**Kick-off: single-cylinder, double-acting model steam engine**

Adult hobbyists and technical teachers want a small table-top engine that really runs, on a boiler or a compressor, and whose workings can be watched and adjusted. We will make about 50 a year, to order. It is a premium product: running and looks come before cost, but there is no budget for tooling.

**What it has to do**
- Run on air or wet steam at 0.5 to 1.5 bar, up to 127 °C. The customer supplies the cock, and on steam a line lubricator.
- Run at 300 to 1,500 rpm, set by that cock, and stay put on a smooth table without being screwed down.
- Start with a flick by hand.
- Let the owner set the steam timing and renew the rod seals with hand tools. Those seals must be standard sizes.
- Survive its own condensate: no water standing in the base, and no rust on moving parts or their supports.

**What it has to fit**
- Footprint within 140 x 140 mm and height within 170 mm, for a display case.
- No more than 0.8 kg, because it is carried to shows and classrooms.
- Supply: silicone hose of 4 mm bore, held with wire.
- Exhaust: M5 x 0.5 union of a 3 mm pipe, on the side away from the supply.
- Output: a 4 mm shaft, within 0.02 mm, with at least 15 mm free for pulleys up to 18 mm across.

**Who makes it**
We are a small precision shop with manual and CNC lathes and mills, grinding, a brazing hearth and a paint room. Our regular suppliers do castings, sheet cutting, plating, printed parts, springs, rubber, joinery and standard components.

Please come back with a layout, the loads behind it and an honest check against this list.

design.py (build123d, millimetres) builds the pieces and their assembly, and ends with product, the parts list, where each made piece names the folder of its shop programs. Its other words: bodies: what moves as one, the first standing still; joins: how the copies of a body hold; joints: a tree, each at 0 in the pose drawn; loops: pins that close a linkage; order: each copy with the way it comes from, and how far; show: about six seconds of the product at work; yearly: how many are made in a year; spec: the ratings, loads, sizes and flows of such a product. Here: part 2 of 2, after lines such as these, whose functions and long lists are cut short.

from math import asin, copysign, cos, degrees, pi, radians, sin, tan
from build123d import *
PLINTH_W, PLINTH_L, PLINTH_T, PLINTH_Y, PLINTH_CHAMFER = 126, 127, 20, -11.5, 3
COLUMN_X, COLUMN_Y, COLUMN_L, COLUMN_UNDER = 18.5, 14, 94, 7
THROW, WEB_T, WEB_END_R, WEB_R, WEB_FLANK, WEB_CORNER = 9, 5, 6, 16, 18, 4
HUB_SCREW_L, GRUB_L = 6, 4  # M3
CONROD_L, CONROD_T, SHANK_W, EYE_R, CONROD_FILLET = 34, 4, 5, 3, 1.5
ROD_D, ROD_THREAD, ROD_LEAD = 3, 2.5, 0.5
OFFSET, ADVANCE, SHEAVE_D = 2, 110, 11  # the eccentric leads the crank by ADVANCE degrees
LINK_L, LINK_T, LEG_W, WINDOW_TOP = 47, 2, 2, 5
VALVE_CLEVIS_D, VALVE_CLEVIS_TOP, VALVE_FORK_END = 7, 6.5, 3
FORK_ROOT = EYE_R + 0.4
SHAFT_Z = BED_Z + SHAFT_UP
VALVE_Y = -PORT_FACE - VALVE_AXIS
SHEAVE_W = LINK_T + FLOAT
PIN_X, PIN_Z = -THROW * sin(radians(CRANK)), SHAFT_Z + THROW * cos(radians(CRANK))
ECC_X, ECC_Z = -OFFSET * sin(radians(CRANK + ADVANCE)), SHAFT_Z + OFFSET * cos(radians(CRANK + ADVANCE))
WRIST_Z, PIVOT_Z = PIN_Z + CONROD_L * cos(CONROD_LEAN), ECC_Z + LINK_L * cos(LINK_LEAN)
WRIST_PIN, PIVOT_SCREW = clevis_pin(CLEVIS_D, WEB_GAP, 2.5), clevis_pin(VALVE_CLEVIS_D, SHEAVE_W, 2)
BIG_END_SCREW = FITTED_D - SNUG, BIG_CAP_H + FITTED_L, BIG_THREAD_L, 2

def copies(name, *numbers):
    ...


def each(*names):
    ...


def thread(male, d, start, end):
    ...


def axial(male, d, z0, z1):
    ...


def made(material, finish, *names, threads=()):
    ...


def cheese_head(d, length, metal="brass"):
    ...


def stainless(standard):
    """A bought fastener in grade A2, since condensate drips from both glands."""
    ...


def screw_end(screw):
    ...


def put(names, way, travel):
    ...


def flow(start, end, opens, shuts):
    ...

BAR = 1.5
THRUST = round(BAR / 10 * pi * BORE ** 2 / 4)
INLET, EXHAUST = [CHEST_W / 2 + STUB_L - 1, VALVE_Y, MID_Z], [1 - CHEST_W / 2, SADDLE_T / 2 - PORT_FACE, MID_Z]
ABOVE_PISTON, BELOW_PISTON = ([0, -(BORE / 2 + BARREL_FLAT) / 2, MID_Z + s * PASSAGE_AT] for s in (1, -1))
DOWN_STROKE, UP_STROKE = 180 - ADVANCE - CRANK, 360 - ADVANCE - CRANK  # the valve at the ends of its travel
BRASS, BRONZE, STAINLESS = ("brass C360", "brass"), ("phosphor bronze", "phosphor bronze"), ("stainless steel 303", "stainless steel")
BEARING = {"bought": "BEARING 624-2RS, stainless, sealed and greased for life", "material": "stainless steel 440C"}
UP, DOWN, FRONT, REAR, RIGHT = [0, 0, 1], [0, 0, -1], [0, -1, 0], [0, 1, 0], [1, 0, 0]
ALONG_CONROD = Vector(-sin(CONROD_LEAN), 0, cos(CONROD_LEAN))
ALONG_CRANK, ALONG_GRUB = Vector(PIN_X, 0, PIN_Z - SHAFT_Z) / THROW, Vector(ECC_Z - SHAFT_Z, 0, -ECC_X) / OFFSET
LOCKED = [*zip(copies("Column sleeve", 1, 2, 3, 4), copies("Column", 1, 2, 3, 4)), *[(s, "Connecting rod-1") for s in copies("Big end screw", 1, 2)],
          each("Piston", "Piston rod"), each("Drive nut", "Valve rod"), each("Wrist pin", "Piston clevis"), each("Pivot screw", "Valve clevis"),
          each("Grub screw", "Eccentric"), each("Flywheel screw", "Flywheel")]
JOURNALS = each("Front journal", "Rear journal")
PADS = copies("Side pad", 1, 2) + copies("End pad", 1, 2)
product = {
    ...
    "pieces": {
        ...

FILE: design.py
        **made(*BRASS, "Valve clevis", threads=[axial(False, ROD_THREAD, FORK_ROOT, VALVE_CLEVIS_TOP), thread(False, 2, [0, SHEAVE_W / 2, 0], [0, VALVE_CLEVIS_D / 2, 0])]),

        **made(*STAINLESS, "Wrist pin", threads=screw_end(WRIST_PIN)),
        **made(*BRASS, "Pivot screw", threads=screw_end(PIVOT_SCREW)),
        **made(*BRASS, "Big end screw", threads=screw_end(BIG_END_SCREW)),
        "Wood screw": stainless("WOOD 3x16"),
        "Column": stainless(f"ROD M4x{COLUMN_L}"),
        "Foot nut": stainless("ISO4032 M4"),  # run on with anti-seize paste, against galling
        "Foot washer": stainless("ISO7089 M4"),
        "Top nut": {"bought": "ISO4032 M4", "finish": "brass"},
        "Platform nut": {"bought": "ISO4032 M3", "finish": "brass"},
        "Locknut": {"bought": "ISO4032 M2.5", "finish": "brass"},
        "Thin locknut": {"bought": "ISO4035 M2.5", "finish": "brass"},
        "Block screw": stainless("ISO4762 M3x6"),
        "Cap screw": stainless("ISO4762 M2x12"),
        "Flywheel screw": cheese_head(3, HUB_SCREW_L, "stainless steel"),
        "Grub screw": stainless(f"ISO4026 M3x{GRUB_L}"),
        "Bearing outer ring": {**BEARING, "finish": "black rubber"},
        "Bearing inner ring": {**BEARING, "finish": "stainless steel"},
        "Piston ring": {"bought": "ORING 10x1", "material": "rubber FKM, 60 Shore A"},
        "Packing": {"bought": "ORING 3x1.5", "material": "rubber FKM, 60 Shore A"},
        "Cover screw": cheese_head(2, 6),
        "Platform screw": cheese_head(3, 8),
        "Chest screw": cheese_head(3, 18),
    },
    "bodies": {
        "frame": each("Plinth"),
        "crank": copies("Crank web", 1, 2) + copies("Bearing inner ring", 1, 2) + each(
            "Crankpin", "Front journal", "Rear journal", "Spacer", "Flywheel", "Flywheel screw", "Eccentric", "Grub screw", "Strap collar"),
        "connecting rod": each("Connecting rod", "Big end cap") + copies("Big end screw", 1, 2),
        "piston": each("Piston", "Piston ring", "Piston rod", "Piston clevis", "Wrist pin", "Locknut"),
        "eccentric rod": each("Eccentric rod"),
        # the slide valve also lifts off its face by VALVE_LIFT, to pass condensate
        "valve": each("Valve rod", "Slide valve", "Drive nut", "Valve clevis", "Pivot screw", "Thin locknut"),
    },
    "joins": [
        *[[pad, "Plinth-1", "glue"] for pad in PADS],
        *[[a, b, "glue"] for a, b in LOCKED],  # screwed, with a thread locker for 150 C that a tool undoes
        # silver braze, in one heat, with the platform set square to the port face; foil on the flat holds too little to flood the channels
        *[[name, "Cylinder-1", "solder"] for name in each("Platform", "Port block")],
        *[[name, "Steam chest-1", "solder"] for name in each("Gland boss", "Inlet stub")],  # tin-silver solder, for steam at 127 C
        *[["Crankpin-1", web, "press"] for web in copies("Crank web", 1, 2)],  # first, with a ground rod through both journal holes to line them up
        *[[journal, f"Crank web-{n}", "press"] for n, journal in enumerate(JOURNALS, 1)],
        *[[journal, f"Bearing inner ring-{n}", "glue"] for n, journal in enumerate(JOURNALS, 1)],  # retaining compound
        *[[f"Bearing outer ring-{n}", f"Bearing block-{n}", "glue"] for n in (1, 2)],  # retaining compound, which sets with the shaft in line
    ],
    "joints": [
        {"name": "crank", "type": "hinge", "on": "frame", "moves": "crank", "at": [0, 0, SHAFT_Z], "axis": FRONT},
        {"name": "big end", "type": "hinge", "on": "crank", "moves": "connecting rod", "at": [PIN_X, 0, PIN_Z], "axis": FRONT},
        {"name": "strap", "type": "hinge", "on": "crank", "moves": "eccentric rod", "at": [ECC_X, VALVE_Y, ECC_Z], "axis": FRONT},
        {"name": "piston", "type": "slide", "on": "frame", "moves": "piston", "at": [0, 0, WRIST_Z], "axis": UP,
         "range": [SHAFT_Z + CONROD_L + s * THROW - WRIST_Z for s in (-1, 1)]},
        {"name": "valve", "type": "slide", "on": "frame", "moves": "valve", "at": [0, VALVE_Y, PIVOT_Z], "axis": UP,
         "range": [SHAFT_Z + LINK_L + s * OFFSET - PIVOT_Z for s in (-1, 1)]},
    ],
    "loops": [
        {"between": ["connecting rod", "piston"], "at": [0, 0, WRIST_Z], "axis": FRONT},
        {"between": ["eccentric rod", "valve"], "at": [0, VALVE_Y, PIVOT_Z], "axis": FRONT},
    ],
    "order": [
        {"group": "chest", "steps": [
            {"put": each("Steam chest")}, put("Gland boss", DOWN, 10), put("Inlet stub", RIGHT, 8),
            put("Drive nut", FRONT, 12), put("Valve rod", DOWN, 45), put("Slide valve", REAR, 12),
            put(copies("Packing", 2), DOWN, 28), put(copies("Gland nut", 2), DOWN, 25),
            put("Thin locknut", DOWN, 10), put("Valve clevis", DOWN, 8)]},

        {"group": "cylinder", "steps": [
            {"put": each("Cylinder")}, put("Platform", DOWN, 6), put("Port block", FRONT, 12),
            {"group": "piston", "steps": [{"put": each("Piston")}, put("Piston ring", UP, 8), put("Piston rod", DOWN, 8)]},
            put(["@piston"], UP, 70), put("Cover gasket", DOWN, 35), put("Bottom cover", DOWN, 40), put(copies("Cover screw", 1, 2, 3, 4), DOWN, 10),
            put("Packing", DOWN, 28), put("Gland nut", DOWN, 25), put("Locknut", DOWN, 10), put("Piston clevis", DOWN, 8),
            put(copies("Cover gasket", 2), UP, 5), put("Top cover", UP, 8), put(copies("Cover screw", 5, 6, 7, 8), UP, 10),
            put("Chest gasket", FRONT, 5), put(["@chest"], FRONT, 10), put(copies("Chest gasket", 2), FRONT, 5),
            put("Chest cover", FRONT, 5), put(copies("Chest screw", 1, 2, 3, 4), FRONT, 22)]},
        {"group": "crank", "steps": [
            {"put": each("Crank web")}, put("Crankpin", REAR, 8), put(copies("Crank web", 2), REAR, 8),
            put("Front journal", FRONT, 8), put("Rear journal", REAR, 8),
            put("Eccentric", FRONT, 50), put("Grub screw", ALONG_GRUB, 8), put("Eccentric rod", FRONT, 40), put("Strap collar", FRONT, 35),
            put(each("Bearing inner ring", "Bearing outer ring"), FRONT, 30), put("Spacer", REAR, 38),
            put(copies("Bearing inner ring", 2) + copies("Bearing outer ring", 2), REAR, 30),
            put("Connecting rod", ALONG_CONROD, 15), put("Big end cap", -ALONG_CONROD, 30), put(copies("Big end screw", 1, 2), -ALONG_CONROD, 30)]},
        {"group": "engine", "steps": [
            {"put": each("Bedplate")}, put(copies("Bearing block", 1, 2), UP, 5), put(copies("Block screw", 1, 2, 3, 4), DOWN, 10),
            put(["@crank"], UP, 25), put(copies("Bearing cap", 1, 2), UP, 12), put(copies("Cap screw", 1, 2, 3, 4), UP, 15),
            put(copies("Column", 1, 2, 3, 4), UP, 12), put(copies("Foot washer", 1, 2), UP, 92),
            put(copies("Foot nut", 1, 2, 3, 4), UP, 92), put(copies("Foot nut", 5, 6, 7, 8), DOWN, 8),
            put(copies("Column sleeve", 1, 2, 3, 4), UP, 82), put("Flywheel", REAR, 20), put("Flywheel screw", -ALONG_CRANK, 8)]},
        {"put": each("Plinth")}, put(PADS[:2], DOWN, 5), put(PADS[2:], DOWN, 15), put(["@engine"], UP, 25), put(copies("Wood screw", 1, 2, 3, 4), UP, 95),
        put(copies("Top nut", 1, 2, 3, 4), UP, 16), put(copies("Support strip", 1, 2), UP, 12), put(copies("Top nut", 5, 6, 7, 8), UP, 10),
        put(["@cylinder"], UP, 50), put(copies("Platform screw", 1, 2), UP, 12),
        *[{"put": copies("Platform nut", n), "path": [[0, 0, -8], [side * 20, 0, 0]]} for n, side in ((1, -1), (2, 1))],
        # last, the valve is centred and timed by sight of the ports, with the chest screwed on without its cover
        put("Wrist pin", REAR, 20), put("Pivot screw", FRONT, 10),
    ],
    "show": [{"move": {"crank": 360}, "seconds": 2.5, "steady": True}, {"move": {"crank": 1800}, "seconds": 3.5, "steady": True}],
    "spec": {
        "size": [PLINTH_W, PLINTH_L, None],
        "mates": [["Port block-1", "M5x0.5"]],
        "work": [{"drive": "piston", "by": "fluid", "out": "crank", "travel": 180}],
        "loads": [{"in": "Cylinder-1", "bar": BAR}, {"in": "Steam chest-1", "bar": BAR},
                  {"joint": "piston", "newtons": THRUST}, {"joint": "crank", "newton_metres": THRUST * THROW / 1000}],
        "flows": [
            flow(INLET, ABOVE_PISTON, DOWN_STROKE, UP_STROKE), flow(BELOW_PISTON, EXHAUST, DOWN_STROKE, UP_STROKE),
            flow(INLET, BELOW_PISTON, UP_STROKE, DOWN_STROKE), flow(ABOVE_PISTON, EXHAUST, UP_STROKE, DOWN_STROKE)],
    },
}
